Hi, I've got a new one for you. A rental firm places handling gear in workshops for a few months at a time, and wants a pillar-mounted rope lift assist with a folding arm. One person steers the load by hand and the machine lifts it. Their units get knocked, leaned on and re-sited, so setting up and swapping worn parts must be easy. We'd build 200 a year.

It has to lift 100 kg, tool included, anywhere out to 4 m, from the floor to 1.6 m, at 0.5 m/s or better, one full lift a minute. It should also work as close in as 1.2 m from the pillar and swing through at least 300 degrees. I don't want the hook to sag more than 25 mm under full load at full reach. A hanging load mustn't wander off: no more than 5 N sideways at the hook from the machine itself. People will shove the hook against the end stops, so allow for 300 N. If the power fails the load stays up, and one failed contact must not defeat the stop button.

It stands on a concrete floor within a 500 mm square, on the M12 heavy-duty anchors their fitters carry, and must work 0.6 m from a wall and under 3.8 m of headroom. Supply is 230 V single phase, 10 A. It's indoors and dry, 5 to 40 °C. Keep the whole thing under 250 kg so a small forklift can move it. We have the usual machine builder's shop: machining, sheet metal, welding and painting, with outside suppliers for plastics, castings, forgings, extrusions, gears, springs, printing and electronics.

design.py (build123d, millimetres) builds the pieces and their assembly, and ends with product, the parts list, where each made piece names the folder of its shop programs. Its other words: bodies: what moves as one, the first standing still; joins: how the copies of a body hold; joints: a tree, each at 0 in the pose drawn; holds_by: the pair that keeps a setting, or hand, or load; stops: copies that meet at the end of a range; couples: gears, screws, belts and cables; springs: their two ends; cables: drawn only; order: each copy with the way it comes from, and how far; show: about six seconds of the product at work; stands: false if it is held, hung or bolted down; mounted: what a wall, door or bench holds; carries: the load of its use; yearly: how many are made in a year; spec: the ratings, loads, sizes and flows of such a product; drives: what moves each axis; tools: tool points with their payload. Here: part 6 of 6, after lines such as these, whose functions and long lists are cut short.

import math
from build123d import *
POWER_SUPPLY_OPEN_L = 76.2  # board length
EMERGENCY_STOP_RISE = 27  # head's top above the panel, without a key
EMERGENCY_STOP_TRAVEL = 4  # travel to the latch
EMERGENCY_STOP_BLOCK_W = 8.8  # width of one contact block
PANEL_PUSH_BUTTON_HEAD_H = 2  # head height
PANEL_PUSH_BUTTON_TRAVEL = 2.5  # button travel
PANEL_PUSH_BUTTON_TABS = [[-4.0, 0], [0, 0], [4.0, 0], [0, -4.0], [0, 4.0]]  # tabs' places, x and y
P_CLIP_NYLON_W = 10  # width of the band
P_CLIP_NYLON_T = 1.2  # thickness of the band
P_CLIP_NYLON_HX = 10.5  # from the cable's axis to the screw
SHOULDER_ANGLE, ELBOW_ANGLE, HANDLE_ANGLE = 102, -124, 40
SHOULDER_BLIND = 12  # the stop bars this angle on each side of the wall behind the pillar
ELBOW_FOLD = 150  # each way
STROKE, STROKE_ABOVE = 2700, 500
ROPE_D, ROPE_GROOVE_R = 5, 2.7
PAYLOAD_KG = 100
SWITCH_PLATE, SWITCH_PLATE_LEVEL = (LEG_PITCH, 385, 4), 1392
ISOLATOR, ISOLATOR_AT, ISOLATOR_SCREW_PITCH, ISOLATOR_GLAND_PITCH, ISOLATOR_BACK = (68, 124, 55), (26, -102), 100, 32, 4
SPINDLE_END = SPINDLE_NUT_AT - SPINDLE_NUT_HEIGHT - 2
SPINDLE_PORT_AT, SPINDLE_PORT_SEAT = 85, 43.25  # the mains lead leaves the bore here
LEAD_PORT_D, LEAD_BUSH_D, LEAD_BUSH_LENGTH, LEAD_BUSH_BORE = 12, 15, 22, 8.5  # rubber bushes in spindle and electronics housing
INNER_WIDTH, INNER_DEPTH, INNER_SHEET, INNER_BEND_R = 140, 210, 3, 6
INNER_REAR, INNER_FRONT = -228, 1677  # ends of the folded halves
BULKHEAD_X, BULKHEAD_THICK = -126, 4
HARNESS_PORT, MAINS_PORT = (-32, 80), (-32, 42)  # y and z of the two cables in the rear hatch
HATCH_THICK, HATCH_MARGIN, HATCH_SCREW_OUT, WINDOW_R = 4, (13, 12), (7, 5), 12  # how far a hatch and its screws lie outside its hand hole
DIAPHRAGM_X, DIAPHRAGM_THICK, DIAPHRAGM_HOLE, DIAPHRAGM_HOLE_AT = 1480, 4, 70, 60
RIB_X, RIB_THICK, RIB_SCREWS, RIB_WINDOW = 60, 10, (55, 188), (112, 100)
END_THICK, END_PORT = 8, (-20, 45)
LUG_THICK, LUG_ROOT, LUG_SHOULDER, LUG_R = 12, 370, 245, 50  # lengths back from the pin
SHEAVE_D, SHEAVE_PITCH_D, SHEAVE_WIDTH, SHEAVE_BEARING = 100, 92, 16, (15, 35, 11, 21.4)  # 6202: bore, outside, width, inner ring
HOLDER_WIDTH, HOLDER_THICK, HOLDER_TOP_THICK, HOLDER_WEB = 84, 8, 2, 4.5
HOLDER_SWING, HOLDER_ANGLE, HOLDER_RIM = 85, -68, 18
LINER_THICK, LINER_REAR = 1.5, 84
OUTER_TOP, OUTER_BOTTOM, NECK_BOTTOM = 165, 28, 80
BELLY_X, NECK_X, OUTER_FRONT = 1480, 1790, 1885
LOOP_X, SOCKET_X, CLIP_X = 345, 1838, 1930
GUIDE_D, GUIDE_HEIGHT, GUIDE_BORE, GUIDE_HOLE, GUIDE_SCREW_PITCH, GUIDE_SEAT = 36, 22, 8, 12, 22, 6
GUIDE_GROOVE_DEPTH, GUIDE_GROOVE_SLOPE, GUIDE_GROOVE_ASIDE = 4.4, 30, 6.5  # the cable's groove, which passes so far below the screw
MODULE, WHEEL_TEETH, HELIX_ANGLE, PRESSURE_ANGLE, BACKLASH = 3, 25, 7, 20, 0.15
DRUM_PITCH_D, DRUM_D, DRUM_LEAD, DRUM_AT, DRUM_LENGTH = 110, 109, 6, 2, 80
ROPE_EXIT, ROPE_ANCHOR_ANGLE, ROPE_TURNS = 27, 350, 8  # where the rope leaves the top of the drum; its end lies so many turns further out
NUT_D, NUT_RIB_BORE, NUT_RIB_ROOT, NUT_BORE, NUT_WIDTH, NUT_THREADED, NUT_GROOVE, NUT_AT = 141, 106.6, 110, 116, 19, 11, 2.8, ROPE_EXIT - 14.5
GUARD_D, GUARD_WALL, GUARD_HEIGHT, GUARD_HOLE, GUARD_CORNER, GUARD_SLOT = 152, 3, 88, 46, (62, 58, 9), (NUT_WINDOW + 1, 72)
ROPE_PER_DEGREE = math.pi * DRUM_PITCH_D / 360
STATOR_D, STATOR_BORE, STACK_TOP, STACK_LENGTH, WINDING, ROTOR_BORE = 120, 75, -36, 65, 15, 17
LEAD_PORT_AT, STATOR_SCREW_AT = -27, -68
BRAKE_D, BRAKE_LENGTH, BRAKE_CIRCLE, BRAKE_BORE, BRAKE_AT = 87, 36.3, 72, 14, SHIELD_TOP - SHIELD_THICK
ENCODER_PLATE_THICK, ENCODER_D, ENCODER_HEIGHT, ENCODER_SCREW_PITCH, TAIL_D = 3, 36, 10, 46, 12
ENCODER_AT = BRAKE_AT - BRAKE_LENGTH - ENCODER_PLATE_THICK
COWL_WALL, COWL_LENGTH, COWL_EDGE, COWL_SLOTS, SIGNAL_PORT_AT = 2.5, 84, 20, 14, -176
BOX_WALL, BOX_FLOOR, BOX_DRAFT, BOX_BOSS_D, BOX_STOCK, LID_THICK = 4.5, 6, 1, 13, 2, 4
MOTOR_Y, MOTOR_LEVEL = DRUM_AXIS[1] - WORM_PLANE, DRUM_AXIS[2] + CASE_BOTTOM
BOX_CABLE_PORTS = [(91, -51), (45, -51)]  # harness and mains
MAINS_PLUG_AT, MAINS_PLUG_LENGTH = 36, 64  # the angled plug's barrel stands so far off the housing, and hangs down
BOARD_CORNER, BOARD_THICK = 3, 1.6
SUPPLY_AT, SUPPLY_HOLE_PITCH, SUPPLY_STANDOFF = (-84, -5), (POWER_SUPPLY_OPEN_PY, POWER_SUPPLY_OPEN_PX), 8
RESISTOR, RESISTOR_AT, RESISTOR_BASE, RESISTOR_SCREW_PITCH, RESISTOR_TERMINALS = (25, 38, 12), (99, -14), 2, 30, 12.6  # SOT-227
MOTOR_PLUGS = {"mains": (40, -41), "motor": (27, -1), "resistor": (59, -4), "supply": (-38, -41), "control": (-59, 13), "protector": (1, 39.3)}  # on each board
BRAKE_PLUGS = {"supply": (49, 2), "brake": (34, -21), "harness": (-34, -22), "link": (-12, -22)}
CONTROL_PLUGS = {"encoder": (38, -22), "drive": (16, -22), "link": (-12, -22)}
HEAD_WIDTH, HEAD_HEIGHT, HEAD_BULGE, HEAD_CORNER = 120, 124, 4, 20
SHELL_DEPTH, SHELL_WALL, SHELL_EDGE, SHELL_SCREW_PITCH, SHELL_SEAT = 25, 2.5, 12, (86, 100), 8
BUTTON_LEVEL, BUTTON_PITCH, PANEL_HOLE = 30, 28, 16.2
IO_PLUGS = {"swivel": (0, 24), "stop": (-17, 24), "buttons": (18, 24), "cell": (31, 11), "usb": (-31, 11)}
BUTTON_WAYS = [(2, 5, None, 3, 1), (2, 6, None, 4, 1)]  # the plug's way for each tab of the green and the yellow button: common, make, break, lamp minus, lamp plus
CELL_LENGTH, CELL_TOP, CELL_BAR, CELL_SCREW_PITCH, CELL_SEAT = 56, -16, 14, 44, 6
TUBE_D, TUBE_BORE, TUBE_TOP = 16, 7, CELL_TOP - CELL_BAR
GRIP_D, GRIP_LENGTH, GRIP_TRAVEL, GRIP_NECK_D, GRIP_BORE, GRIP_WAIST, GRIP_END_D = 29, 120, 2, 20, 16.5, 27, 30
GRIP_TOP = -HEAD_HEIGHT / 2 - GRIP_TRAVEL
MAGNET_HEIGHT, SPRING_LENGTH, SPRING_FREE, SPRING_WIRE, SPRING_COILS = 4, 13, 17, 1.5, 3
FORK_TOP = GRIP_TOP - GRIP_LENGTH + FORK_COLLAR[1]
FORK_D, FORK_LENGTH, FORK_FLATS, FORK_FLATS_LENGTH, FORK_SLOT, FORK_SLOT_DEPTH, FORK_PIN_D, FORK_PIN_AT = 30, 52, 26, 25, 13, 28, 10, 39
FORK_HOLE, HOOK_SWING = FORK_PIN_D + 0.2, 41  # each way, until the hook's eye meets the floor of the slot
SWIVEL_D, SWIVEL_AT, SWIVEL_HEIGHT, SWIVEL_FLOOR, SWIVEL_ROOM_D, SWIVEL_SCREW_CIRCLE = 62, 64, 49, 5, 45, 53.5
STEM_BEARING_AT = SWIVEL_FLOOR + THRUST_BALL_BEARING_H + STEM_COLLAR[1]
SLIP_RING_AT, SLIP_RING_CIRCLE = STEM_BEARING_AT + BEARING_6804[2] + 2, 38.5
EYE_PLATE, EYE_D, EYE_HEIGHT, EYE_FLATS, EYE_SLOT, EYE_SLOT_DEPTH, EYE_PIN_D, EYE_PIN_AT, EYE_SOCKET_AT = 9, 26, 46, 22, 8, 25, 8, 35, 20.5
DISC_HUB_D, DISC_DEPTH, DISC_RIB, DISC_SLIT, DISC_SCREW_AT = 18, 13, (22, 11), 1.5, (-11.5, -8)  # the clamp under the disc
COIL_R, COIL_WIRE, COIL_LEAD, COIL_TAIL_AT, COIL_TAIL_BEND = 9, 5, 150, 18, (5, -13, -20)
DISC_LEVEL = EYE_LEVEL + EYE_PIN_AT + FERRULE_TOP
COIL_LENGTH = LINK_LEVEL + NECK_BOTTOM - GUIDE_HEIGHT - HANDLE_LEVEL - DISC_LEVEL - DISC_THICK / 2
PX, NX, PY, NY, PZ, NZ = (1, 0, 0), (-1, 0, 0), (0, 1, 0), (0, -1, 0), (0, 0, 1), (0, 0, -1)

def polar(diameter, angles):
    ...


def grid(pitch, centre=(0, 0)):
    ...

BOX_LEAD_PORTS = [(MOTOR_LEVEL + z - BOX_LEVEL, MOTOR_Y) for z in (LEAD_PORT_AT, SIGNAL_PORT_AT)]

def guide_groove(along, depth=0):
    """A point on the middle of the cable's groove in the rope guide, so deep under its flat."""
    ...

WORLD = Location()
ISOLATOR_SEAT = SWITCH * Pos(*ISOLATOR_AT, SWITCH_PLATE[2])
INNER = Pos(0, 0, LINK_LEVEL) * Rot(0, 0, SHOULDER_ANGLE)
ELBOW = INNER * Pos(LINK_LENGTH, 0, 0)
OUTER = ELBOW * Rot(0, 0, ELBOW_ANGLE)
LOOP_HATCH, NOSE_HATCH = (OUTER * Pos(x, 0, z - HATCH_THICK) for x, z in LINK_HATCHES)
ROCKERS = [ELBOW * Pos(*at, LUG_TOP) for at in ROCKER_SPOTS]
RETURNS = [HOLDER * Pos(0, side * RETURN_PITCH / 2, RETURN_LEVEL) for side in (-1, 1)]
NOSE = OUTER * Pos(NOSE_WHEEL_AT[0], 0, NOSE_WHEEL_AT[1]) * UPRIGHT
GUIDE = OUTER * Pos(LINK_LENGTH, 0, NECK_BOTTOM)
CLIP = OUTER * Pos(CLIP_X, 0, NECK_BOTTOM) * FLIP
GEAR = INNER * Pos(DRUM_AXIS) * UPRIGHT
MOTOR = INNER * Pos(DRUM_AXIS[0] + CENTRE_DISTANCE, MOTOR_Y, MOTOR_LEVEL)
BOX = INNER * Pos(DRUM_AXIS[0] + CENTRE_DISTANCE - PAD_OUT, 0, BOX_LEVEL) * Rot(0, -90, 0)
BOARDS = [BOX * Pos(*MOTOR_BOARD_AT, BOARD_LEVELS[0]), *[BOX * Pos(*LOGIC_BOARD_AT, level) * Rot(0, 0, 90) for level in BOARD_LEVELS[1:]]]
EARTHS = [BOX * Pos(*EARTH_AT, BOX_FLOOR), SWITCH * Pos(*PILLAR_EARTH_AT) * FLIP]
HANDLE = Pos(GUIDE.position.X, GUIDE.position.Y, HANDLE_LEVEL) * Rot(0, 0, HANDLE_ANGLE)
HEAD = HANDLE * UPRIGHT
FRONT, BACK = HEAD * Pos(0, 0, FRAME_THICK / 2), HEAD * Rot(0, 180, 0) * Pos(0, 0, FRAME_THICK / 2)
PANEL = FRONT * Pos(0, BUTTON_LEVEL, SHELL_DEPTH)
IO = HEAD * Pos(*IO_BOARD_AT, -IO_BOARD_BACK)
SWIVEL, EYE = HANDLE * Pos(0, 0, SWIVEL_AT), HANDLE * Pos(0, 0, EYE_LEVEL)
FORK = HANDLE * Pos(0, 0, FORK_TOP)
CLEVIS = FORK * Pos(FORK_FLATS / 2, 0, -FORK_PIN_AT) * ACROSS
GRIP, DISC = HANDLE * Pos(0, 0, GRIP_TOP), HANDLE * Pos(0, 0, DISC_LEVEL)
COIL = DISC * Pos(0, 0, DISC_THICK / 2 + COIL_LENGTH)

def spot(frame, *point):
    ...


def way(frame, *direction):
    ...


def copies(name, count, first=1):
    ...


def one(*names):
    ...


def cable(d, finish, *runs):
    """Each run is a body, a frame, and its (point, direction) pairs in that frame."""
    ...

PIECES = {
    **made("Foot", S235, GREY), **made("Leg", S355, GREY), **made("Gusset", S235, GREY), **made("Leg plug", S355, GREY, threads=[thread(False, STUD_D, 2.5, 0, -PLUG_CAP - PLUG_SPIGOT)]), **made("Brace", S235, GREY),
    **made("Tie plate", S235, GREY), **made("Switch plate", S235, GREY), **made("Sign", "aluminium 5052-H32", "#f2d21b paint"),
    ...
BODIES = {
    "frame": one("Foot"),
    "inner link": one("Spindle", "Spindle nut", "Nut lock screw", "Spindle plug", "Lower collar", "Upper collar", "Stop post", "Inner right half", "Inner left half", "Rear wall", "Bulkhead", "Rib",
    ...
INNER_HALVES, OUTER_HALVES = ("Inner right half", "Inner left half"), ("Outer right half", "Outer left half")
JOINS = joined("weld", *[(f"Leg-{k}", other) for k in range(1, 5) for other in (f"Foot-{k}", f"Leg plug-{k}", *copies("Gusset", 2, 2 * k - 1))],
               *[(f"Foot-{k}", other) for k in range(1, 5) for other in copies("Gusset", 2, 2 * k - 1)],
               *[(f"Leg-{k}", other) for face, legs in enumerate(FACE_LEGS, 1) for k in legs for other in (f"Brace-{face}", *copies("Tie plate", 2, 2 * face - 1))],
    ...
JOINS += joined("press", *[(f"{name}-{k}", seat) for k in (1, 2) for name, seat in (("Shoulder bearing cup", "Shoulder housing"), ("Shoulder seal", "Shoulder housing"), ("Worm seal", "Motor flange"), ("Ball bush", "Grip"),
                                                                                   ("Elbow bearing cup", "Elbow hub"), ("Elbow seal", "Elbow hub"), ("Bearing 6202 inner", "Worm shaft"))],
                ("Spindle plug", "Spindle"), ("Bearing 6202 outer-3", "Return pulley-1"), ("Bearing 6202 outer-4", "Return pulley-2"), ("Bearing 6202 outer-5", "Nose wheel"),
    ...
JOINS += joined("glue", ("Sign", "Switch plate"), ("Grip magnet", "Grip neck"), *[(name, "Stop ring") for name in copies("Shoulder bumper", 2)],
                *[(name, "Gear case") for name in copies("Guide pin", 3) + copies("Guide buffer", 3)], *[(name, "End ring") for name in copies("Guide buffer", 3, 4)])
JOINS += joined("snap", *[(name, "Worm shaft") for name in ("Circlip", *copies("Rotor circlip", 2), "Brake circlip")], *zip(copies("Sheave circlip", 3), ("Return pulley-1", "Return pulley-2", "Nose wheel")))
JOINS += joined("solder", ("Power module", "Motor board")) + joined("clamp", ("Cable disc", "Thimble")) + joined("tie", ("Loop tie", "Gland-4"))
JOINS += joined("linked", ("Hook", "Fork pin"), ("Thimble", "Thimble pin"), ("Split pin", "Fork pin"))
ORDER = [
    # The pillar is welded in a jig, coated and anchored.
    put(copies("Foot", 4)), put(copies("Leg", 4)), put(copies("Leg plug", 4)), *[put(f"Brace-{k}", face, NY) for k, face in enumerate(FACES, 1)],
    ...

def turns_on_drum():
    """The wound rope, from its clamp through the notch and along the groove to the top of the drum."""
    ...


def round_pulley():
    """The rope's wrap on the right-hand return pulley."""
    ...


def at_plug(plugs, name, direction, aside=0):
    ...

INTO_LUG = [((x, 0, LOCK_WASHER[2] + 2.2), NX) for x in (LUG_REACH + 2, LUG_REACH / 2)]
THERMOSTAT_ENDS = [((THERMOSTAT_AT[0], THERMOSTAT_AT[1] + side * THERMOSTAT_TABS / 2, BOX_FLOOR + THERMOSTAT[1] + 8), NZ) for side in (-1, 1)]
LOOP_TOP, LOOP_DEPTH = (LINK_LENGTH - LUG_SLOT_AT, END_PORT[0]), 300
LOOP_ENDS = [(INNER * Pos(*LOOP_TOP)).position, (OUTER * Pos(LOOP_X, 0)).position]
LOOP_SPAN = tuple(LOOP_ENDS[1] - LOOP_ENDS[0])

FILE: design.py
ISOLATOR_GLANDS = [(ISOLATOR_SEAT * Pos(side * ISOLATOR_GLAND_PITCH / 2, -ISOLATOR[1] / 2 - 10, ISOLATOR[2] / 2)).position for side in (-1, 1)]
# Rails: 230 V AC 10 A (building supply, isolator, spindle, mains connector, thermal cut-out) feeds the motor board and, behind its fuse and filter, the power supply.
#   325 V DC link, 8 A peak (motor board's rectifier, 450 V capacitors) feeds the power module; the motor lead takes 3 x 230 V, 4.5 A to the stator.
#   Lowering the full load returns 330 W to the link: above 389 V the motor board's chopper puts the braking resistor across it (1.9 A), and the housing sheds the 20 W that this averages.
#   The controller reads the link's voltage and closes the brake at 420 V; if the chopper fails on, the cut-out beside the resistor opens the mains.
#   24 V 2.7 A (power supply) feeds the brake board, and from there the brake (0.83 A), the control board and the harness (0.2 A).
#   5 V and 3.3 V (regulators on the control and handle boards) feed the encoder, the load cell and the grip's sensors; the control board's capacitors keep it and the encoder alive for 0.35 s.
# Brake: brake board, brake lead. Encoder: control board, its own lead. The winding's thermal protector and the power module's thermistor: motor board's live side, then isolator and drive lead.
# Load cell, Hall sensors, hand sensor, buttons, USB: handle board, then CAN by slip ring, spiral cable and harness. The grip commands only while a hand is on it and its two sensors agree.
# Stop button: one contact feeds a force-guided relay on the brake board, the other returns a second; either one dropping closes the brake and takes the gate supply from the power module,
#   and both stay down until the controller, having seen both back contacts shut, arms them again. The fan is on the motor shaft.
# Earth: the mains lead's third core goes to a screw of its own on the pillar and in the electronics housing. The lamps on the boards are for service, with the lid off.
CABLES = [
    cable(ROPE_D, "steel", ("drum", GEAR, *turns_on_drum())),
    cable(ROPE_D, "steel", ("guide nut", GEAR, ((0, DRUM_PITCH_D / 2, ROPE_EXIT), PX), ((GUARD_D / 2 + 10, DRUM_PITCH_D / 2 - 0.5, ROPE_EXIT), (1, -0.015, 0))),
          ("pulley holder", RETURNS[0], *round_pulley()), ("outer link", NOSE, ((0, SHEAVE_PITCH_D / 2, 0), PX), ((*polar(SHEAVE_PITCH_D, [45])[0], 0), (1, -1, 0)), ((SHEAVE_PITCH_D / 2, 0, 0), NY)),
          ("outer link", GUIDE, ((0, 0, -GUIDE_HEIGHT), NZ)), ("swivel", HANDLE, ((0, 0, DISC_LEVEL), NZ))),
    cable(9, "grey plastic", ("frame", WORLD, ((-140, -230, 2958), (0.6, 1, 0.1)), ((-70, -114, 2968), PY), ((-68, -66, 2918), NZ), ((-45, -50, 2600), NZ), ((-40, -30, 1250), NZ),
                              ((70, ISOLATOR_GLANDS[0].Y, 1090), PX), ((*tuple(ISOLATOR_GLANDS[0])[:2], 1180), PZ), (tuple(ISOLATOR_GLANDS[0]), PZ))),
    cable(8, "black rubber", ("frame", WORLD, (tuple(ISOLATOR_GLANDS[1]), NZ), ((*tuple(ISOLATOR_GLANDS[1])[:2], 1185), NZ), ((85, ISOLATOR_GLANDS[1].Y, 1120), NX), ((15, 35, 1220), PZ), ((0, 0, 2700), PZ)),
          ("inner link", INNER, ((0, 0, SPINDLE_END), PZ), ((18, 0, SPINDLE_PORT_AT - 40), PZ), ((LEAD_BUSH_LENGTH - SPINDLE_PORT_SEAT, 0, SPINDLE_PORT_AT), NX), ((-SPINDLE_PORT_SEAT - 3, 0, SPINDLE_PORT_AT), NX),
           ((BULKHEAD_X + 4, *MAINS_PORT), NX), ((BULKHEAD_X - 28, *MAINS_PORT), NX)),
          ("inner link", BOX * Pos(*BOX_CABLE_PORTS[1], -MAINS_PLUG_AT), ((-MAINS_PLUG_LENGTH - 32, 0, -36), PZ), ((-MAINS_PLUG_LENGTH, 0, 0), PX), ((-8, 0, 0), PX))),
    cable(8, "black rubber", ("inner link", BOX, ((*BOX_CABLE_PORTS[0], BOX_FLOOR), NZ), ((*BOX_CABLE_PORTS[0], -100), NZ)),
          ("inner link", INNER, ((BULKHEAD_X - 28, *HARNESS_PORT), PX), ((BULKHEAD_X + 4, *HARNESS_PORT), PX), ((-10, -54, 92), PX), ((RIB_X, -47, 96), PX), ((600, END_PORT[0], 12), PX), ((DIAPHRAGM_X - 250, END_PORT[0], 12), PX),
           ((DIAPHRAGM_X, END_PORT[0] + 5, END_PORT[1]), PX), ((INNER_FRONT - 5, *END_PORT), PX), ((INNER_FRONT + END_THICK + HATCH_THICK + 22, *END_PORT), PX), ((*LOOP_TOP, END_PORT[1] - 27), NZ))),
    cable(17, "black rubber", ("inner link", INNER, ((*LOOP_TOP, END_PORT[1] - 27), NZ), ((*LOOP_TOP, -LUG_THICK - 60), NZ)),
          ("inner link", WORLD, (tuple((LOOP_ENDS[0] + LOOP_ENDS[1]) / 2 - Vector(0, 0, LOOP_DEPTH)), LOOP_SPAN)), ("outer link", LOOP_HATCH, ((0, 0, -94), PZ), ((0, 0, -22), PZ))),
    cable(8, "black rubber", ("outer link", OUTER, ((LOOP_X, 0, OUTER_BOTTOM - HATCH_THICK - 22), PZ), ((LOOP_X, 0, OUTER_BOTTOM + 10), PZ), ((LOOP_X + 50, 0, OUTER_BOTTOM + 60), PX), ((NECK_X - 20, 0, 140), PX),
                              ((SOCKET_X, 0, NECK_BOTTOM + 20), NZ), ((SOCKET_X, 0, NECK_BOTTOM + 4), NZ))),
    cable(COIL_WIRE, "black rubber", ("outer link", NOSE_HATCH, ((0, 0, -40), NZ), ((0, 0, -48), NZ), ((18, 0, -66), PX)),
          ("outer link", CLIP, *[((side * P_CLIP_NYLON_W / 2, P_CLIP_NYLON_HX, P_CLIP_NYLON_T + COIL_WIRE / 2), PX) for side in (-1, 1)]),
          ("outer link", GUIDE, *[(guide_groove(along, GUIDE_GROOVE_DEPTH / 2), (1, 0, -math.tan(math.radians(GUIDE_GROOVE_SLOPE)))) for along in (-14, 10)],
           ((19, 3, -GUIDE_HEIGHT - 3), PY), ((0, 17, -GUIDE_HEIGHT - 3.5), NX)), ("outer link", COIL, ((-COIL_R, 0, -COIL_WIRE), (0, -1, -0.2)))),
    cable(COIL_WIRE, "black rubber", ("swivel", DISC, ((-COIL_TAIL_AT, 0, -DISC_DEPTH), NZ)), ("swivel", EYE, ((-EYE_SOCKET_AT, 0, EYE_PLATE + 36), NZ), ((-EYE_SOCKET_AT, 0, EYE_PLATE + 24), NZ))),
    cable(2.5, "grey plastic", ("swivel", EYE, ((-EYE_SOCKET_AT, 0, 4), NZ), ((-EYE_SOCKET_AT + 0.5, 0, -2), NZ)), ("swivel", SWIVEL, ((-11, 0, SLIP_RING_AT + 12), PX))),
    cable(3, "grey plastic", ("handle", SWIVEL, ((0, 0, SLIP_RING_AT - 5), NZ)), ("handle", HEAD, ((0, HEAD_HEIGHT / 2 - 18, 0), NY), ((0, 20, -8), NY)), ("handle", IO, at_plug(IO_PLUGS, "swivel", NY))),
    *[cable(1.3, "red plastic", ("handle", PANEL, ((*tab, -34), NZ)), ("handle", IO, at_plug(IO_PLUGS, "stop", NY, 2 * k - 3))) for k, tab in enumerate(grid((EMERGENCY_STOP_BLOCK_W, -13.4)))],
    *[cable(1.3, "grey plastic", ("handle", PANEL, ((side * BUTTON_PITCH + x, y, -33), NZ)), ("handle", IO, at_plug(IO_PLUGS, "buttons", (-side, -1, 0), 2 * pin - 7)))
      for side, pins in zip((-1, 1), BUTTON_WAYS) for (x, y), pin in zip(PANEL_PUSH_BUTTON_TABS, pins) if pin],
    cable(2.5, "grey plastic", ("handle", HEAD, ((CELL_LENGTH / 2 - 4, CELL_TOP, 4), PY)), ("handle", IO, at_plug(IO_PLUGS, "cell", NZ))),
    cable(2.5, "grey plastic", ("handle", BACK, ((0, BUTTON_LEVEL, SHELL_DEPTH - 14), NZ)), ("handle", HEAD, ((-22, 20, -9), (-1, -1, 0))), ("handle", IO, at_plug(IO_PLUGS, "usb", NY))),
    cable(2.5, "brown plastic", ("inner link", BOX, ((BOX_CABLE_PORTS[1][0] + 2.5, BOX_CABLE_PORTS[1][1], -20), PZ), ((BOX_CABLE_PORTS[1][0] + 2.5, BOX_CABLE_PORTS[1][1], BOX_FLOOR + 2), PZ), ((80, -30, 48), (1, 1, 0)), THERMOSTAT_ENDS[0])),
    cable(2.5, "brown plastic", ("inner link", BOX, (THERMOSTAT_ENDS[1][0], PZ), ((85, -5, 56), (-1, -1, 0))), ("inner link", BOARDS[0], at_plug(MOTOR_PLUGS, "mains", NZ, 7.6))),
    cable(2.5, "blue plastic", ("inner link", BOX, ((BOX_CABLE_PORTS[1][0], BOX_CABLE_PORTS[1][1] + 2.5, -20), PZ), ((BOX_CABLE_PORTS[1][0], BOX_CABLE_PORTS[1][1] + 2.5, BOX_FLOOR + 2), PZ)),
          ("inner link", BOARDS[0], at_plug(MOTOR_PLUGS, "mains", PY))),
    cable(2.5, "#b8c832 plastic", ("inner link", BOX, ((BOX_CABLE_PORTS[1][0] - 3, BOX_CABLE_PORTS[1][1] - 2, BOX_FLOOR), PZ)), ("inner link", EARTHS[0], *INTO_LUG)),
    cable(2.5, "#b8c832 plastic", ("inner link", BOARDS[0], at_plug(MOTOR_PLUGS, "mains", NY, -7.6)), ("inner link", EARTHS[0], *INTO_LUG)),
    cable(2.5, "#b8c832 plastic", ("frame", ISOLATOR_SEAT, ((0, 0, 2), NZ), ((0, 0, -SWITCH_PLATE[2] - 2), NZ)), ("frame", EARTHS[1], *INTO_LUG)),
    cable(4, "brown plastic", ("inner link", BOARDS[0], at_plug(MOTOR_PLUGS, "supply", NY)), ("inner link", BOX, ((-50, -44, 34), NX), ((SUPPLY_AT[0], SUPPLY_AT[1] - POWER_SUPPLY_OPEN_L / 2 + 4, BOX_FLOOR + SUPPLY_STANDOFF + 11), NZ))),
    cable(3, "red plastic", ("inner link", BOX, ((SUPPLY_AT[0], SUPPLY_AT[1] + POWER_SUPPLY_OPEN_L / 2 - 4, BOX_FLOOR + SUPPLY_STANDOFF + 11), PZ), ((SUPPLY_AT[0], 48, 38), PY), ((SUPPLY_AT[0], 62, 47), PZ)),
          ("inner link", BOARDS[1], at_plug(BRAKE_PLUGS, "supply", NX))),
    cable(5, "orange plastic", ("inner link", MOTOR, ((6 - STATOR_D / 2, -1.5, LEAD_PORT_AT), NX)), ("inner link", BOX, ((BOX_LEAD_PORTS[0][0], MOTOR_Y - 1.5, BOX_FLOOR + 12), PZ), ((62, 26, 42), (-1, -1, 0))),
          ("inner link", BOARDS[0], at_plug(MOTOR_PLUGS, "motor", NZ))),
    cable(2.5, "white plastic", ("inner link", MOTOR, ((6 - STATOR_D / 2, 2.6, LEAD_PORT_AT), NX)), ("inner link", BOX, ((BOX_LEAD_PORTS[0][0], MOTOR_Y + 2.6, BOX_FLOOR + 12), PZ), ((45, 50, 44), NX)),
          ("inner link", BOARDS[0], at_plug(MOTOR_PLUGS, "protector", NZ))),
    *[cable(2.5, "white plastic", ("inner link", BOARDS[0], ((MOTOR_PLUGS["resistor"][0], MOTOR_PLUGS["resistor"][1] + side * 3.8, BOARD_THICK + 7), PX)),
            ("inner link", BOX, ((RESISTOR_AT[0], RESISTOR_AT[1] + side * RESISTOR_TERMINALS / 2, BOX_FLOOR + RESISTOR[2] + 1), PX))) for side in (-1, 1)],
    cable(3, "red plastic", ("inner link", MOTOR, ((-BRAKE_D / 2, 0, BRAKE_AT - BRAKE_LENGTH + 4), NX), ((2 - STATOR_D / 2, 0, SIGNAL_PORT_AT + 2.5), NX)),
          ("inner link", BOX, ((BOX_LEAD_PORTS[1][0] + 2.5, MOTOR_Y, BOX_FLOOR + 4), PZ), ((-47, 38, 44), PZ)), ("inner link", BOARDS[1], at_plug(BRAKE_PLUGS, "brake", PY))),
    cable(3, "grey plastic", ("inner link", MOTOR, ((-ENCODER_D / 2, 0, ENCODER_AT - 5), NX), ((4 - BRAKE_D / 2, 0, ENCODER_AT - 4), NX), ((2 - STATOR_D / 2, 0, SIGNAL_PORT_AT - 2.5), NX)),
          ("inner link", BOX, ((BOX_LEAD_PORTS[1][0] - 2.5, MOTOR_Y, BOX_FLOOR + 4), PZ), ((-48, 45, 46), PZ), ((-47, 41, 74), PZ)), ("inner link", BOARDS[2], at_plug(CONTROL_PLUGS, "encoder", PY))),
    cable(5, "black rubber", ("inner link", BOX, ((*BOX_CABLE_PORTS[0], BOX_FLOOR), PZ), ((*BOX_CABLE_PORTS[0], 36), PZ), ((55, -48, 64), NX), ((-30, -42, 58), NX)), ("inner link", BOARDS[1], at_plug(BRAKE_PLUGS, "harness", PY))),
    cable(2, "grey plastic", ("inner link", BOARDS[1], at_plug(BRAKE_PLUGS, "link", NY), ((BRAKE_PLUGS["link"][0], -40, 24), PZ)), ("inner link", BOARDS[2], at_plug(CONTROL_PLUGS, "link", PY))),
    cable(2, "grey plastic", ("inner link", BOARDS[0], at_plug(MOTOR_PLUGS, "control", PZ)), ("inner link", BOX, ((-45, 18, 70), PZ)), ("inner link", BOARDS[2], at_plug(CONTROL_PLUGS, "drive", PY))),
]

SHOULDER_RANGE = [-180 + SHOULDER_BLIND - SHOULDER_ANGLE, 180 - SHOULDER_BLIND - SHOULDER_ANGLE]
HOLDER_RANGE = [-HOLDER_SWING - HOLDER_ANGLE, -HOLDER_ANGLE]
ELBOW_RANGE = [-ELBOW_FOLD - ELBOW_ANGLE, ELBOW_FOLD - ELBOW_ANGLE]
HOIST_RANGE = [-STROKE_ABOVE, STROKE - STROKE_ABOVE]
DRUM_RANGE = [v / ROPE_PER_DEGREE for v in HOIST_RANGE]

product = {
    "name": "Column-mounted servo rope lift assist, 100 kg, 4 m",
    "yearly": 200,
    "pieces": PIECES,
    "bodies": BODIES,
    "joins": JOINS,
    "joints": [
        {"name": "shoulder", "type": "hinge", "on": "frame", "moves": "inner link", "at": spot(INNER, 0, 0, 0), "axis": list(PZ), "range": SHOULDER_RANGE},
        {"name": "elbow", "type": "hinge", "on": "inner link", "moves": "outer link", "at": spot(ELBOW, 0, 0, INNER_DEPTH / 2), "axis": list(PZ), "range": ELBOW_RANGE},
        {"name": "drum", "type": "hinge", "on": "inner link", "moves": "drum", "at": spot(GEAR, 0, 0, 0), "axis": way(GEAR, *NZ), "range": DRUM_RANGE},
        {"name": "worm", "type": "hinge", "on": "inner link", "moves": "worm", "at": spot(MOTOR, 0, 0, 0), "axis": list(PZ)},
        {"name": "rope guide", "type": "slide", "on": "inner link", "moves": "guide nut", "at": spot(GEAR, 0, 0, NUT_AT), "axis": way(GEAR, *PZ), "range": [v * DRUM_LEAD / 360 for v in DRUM_RANGE]},
        {"name": "pulley holder", "type": "hinge", "on": "inner link", "moves": "pulley holder", "at": spot(ROCKERS[1], 0, 0, LINER_THICK + HOLDER_WEB / 2), "axis": list(PZ), "range": HOLDER_RANGE},
        {"name": "right pulley", "type": "hinge", "on": "pulley holder", "moves": "right pulley", "at": spot(RETURNS[0], 0, 0, 0), "axis": list(NZ)},
        {"name": "left pulley", "type": "hinge", "on": "pulley holder", "moves": "left pulley", "at": spot(RETURNS[1], 0, 0, 0), "axis": list(PZ)},
        {"name": "nose wheel", "type": "hinge", "on": "outer link", "moves": "nose wheel", "at": spot(NOSE, 0, 0, 0), "axis": way(NOSE, *NZ)},
        {"name": "hoist", "type": "cord", "on": "outer link", "moves": "swivel", "at": spot(GUIDE, 0, 0, -GUIDE_HEIGHT), "axis": list(NZ), "range": HOIST_RANGE},
        {"name": "swivel", "type": "hinge", "on": "swivel", "moves": "handle", "at": spot(SWIVEL, 0, 0, STEM_BEARING_AT), "axis": list(PZ)},
        {"name": "grip", "type": "slide", "on": "handle", "moves": "grip", "at": spot(HANDLE, 0, 0, GRIP_TOP), "axis": list(PZ), "range": [-GRIP_TRAVEL, GRIP_TRAVEL]},
        {"name": "hook", "type": "hinge", "on": "handle", "moves": "hook", "at": spot(FORK, 0, 0, -FORK_PIN_AT), "axis": way(CLEVIS, *PZ), "range": [-HOOK_SWING, HOOK_SWING], "holds_by": "load"},
        {"name": "thrust balls", "type": "hinge", "on": "swivel", "moves": "thrust balls", "at": spot(SWIVEL, 0, 0, SWIVEL_FLOOR), "axis": list(PZ)},
        {"name": "stop button", "type": "slide", "on": "handle", "moves": "stop button", "at": spot(PANEL, 0, 0, EMERGENCY_STOP_RISE), "axis": way(PANEL, *NZ), "range": [0, EMERGENCY_STOP_TRAVEL]},
        *[{"name": name, "type": "slide", "on": "handle", "moves": name, "at": spot(PANEL, side * BUTTON_PITCH, 0, PANEL_PUSH_BUTTON_HEAD_H), "axis": way(PANEL, *NZ), "range": [0, PANEL_PUSH_BUTTON_TRAVEL]}
          for name, side in (("green button", -1), ("yellow button", 1))],
    ],
    "stops": [*[{"joint": "shoulder", "at": end, "between": ["Stop post-1", pad]} for end, pad in zip(SHOULDER_RANGE, copies("Shoulder bumper", 2))],
              *[{"joint": "pulley holder", "at": end, "between": one("Pulley holder", "Holder bush")} for end in HOLDER_RANGE],
              *[{"joint": "elbow", "at": end, "between": one(half, "Elbow bumper")} for end, half in zip(ELBOW_RANGE, OUTER_HALVES)],
              *[{"joint": "hook", "at": end, "between": one("Hook", "Tool fork")} for end in (-HOOK_SWING, HOOK_SWING)],
              {"joint": "grip", "at": -GRIP_TRAVEL, "between": one("Grip", "Tool fork")}, {"joint": "grip", "at": GRIP_TRAVEL, "between": one("Grip", "Handle frame")}],
    "couples": [
        {"follows": "worm", "drive": "drum", "ratio": WHEEL_TEETH, "between": one("Worm shaft", "Worm wheel")},
        {"follows": "rope guide", "drive": "drum", "ratio": DRUM_LEAD / 360, "between": one("Guide nut", "Drum")},
        {"follows": "hoist", "drive": "drum", "ratio": ROPE_PER_DEGREE, "drum": "Drum-1"},
    ],
    # 3.75 N m at 2800 rpm through 25:1 at 75%: 70 N m, or 1270 N and 0.65 m/s on the rope. From rest the gear gives 46%, and the rated load takes 4.8 of the motor's 6.4 N m peak.
    # The limits of travel are taught at installation, inside the guide nut's buffers and with the hook off the floor. When the mains fail, the controller counts on until the brake
    # has stopped the drum, then writes the count to its FRAM; it checks the count against the encoder's index, and without a good one creeps up to the buffers to find it again.
    "drives": [{"joint": "drum", "by": one("Stator", "Rotor"), "rated": 70, "peak": 120, "speed": 672, "brake": True}],
    "tools": [{"on": "Hook-1", "at": spot(FORK, 0, 0, -FORK_PIN_AT - 85), "payload_kg": PAYLOAD_KG}],
    "springs": [
        {"copy": "Grip spring-1", "from": ["grip", spot(HANDLE, 0, 0, TUBE_TOP - SPRING_LENGTH)], "to": ["handle", spot(HANDLE, 0, 0, TUBE_TOP)]},
        {"copy": "Grip spring-2", "from": ["handle", spot(HANDLE, 0, 0, FORK_TOP)], "to": ["grip", spot(HANDLE, 0, 0, FORK_TOP + SPRING_LENGTH)]},
        # The spiral cable only stretches with the rope and carries nothing
        {"copy": "Spiral cable-1", "from": ["outer link", spot(COIL, 0, 0, 0)], "to": ["swivel", spot(COIL, 0, 0, -COIL_LENGTH)]},
    ],
    "cables": CABLES,
    "order": ORDER,
    "show": [
        {"move": {"drum": 1270 / ROPE_PER_DEGREE}, "seconds": 1.8},
        {"move": {"drum": -100 / ROPE_PER_DEGREE, "swivel": 90}, "seconds": 2.2},
        {"move": {"shoulder": -70, "elbow": 55, "pulley holder": 55 / 2, "swivel": 200}, "seconds": 2},
        {"move": {"drum": 700 / ROPE_PER_DEGREE}, "seconds": 1.5},
        {"move": {"shoulder": 0, "elbow": 0, "pulley holder": 0, "swivel": 0, "drum": 0}, "seconds": 2},
    ],
    "carries": [{"on": ["Hook-1"], "newtons": 981}],
    "stands": False,
    "mounted": copies("Anchor", 4) + copies("Foot", 4),
    # The loads are those of an operator who pushes the hook against a stop with 300 N: 4 m from the shoulder and 2 m from the elbow.
    "spec": {"grams": 185000, "volts": 230, "watts": 1400, "loads": [{"joint": "shoulder", "newton_metres": 1200}, {"joint": "elbow", "newton_metres": 600}]},
}
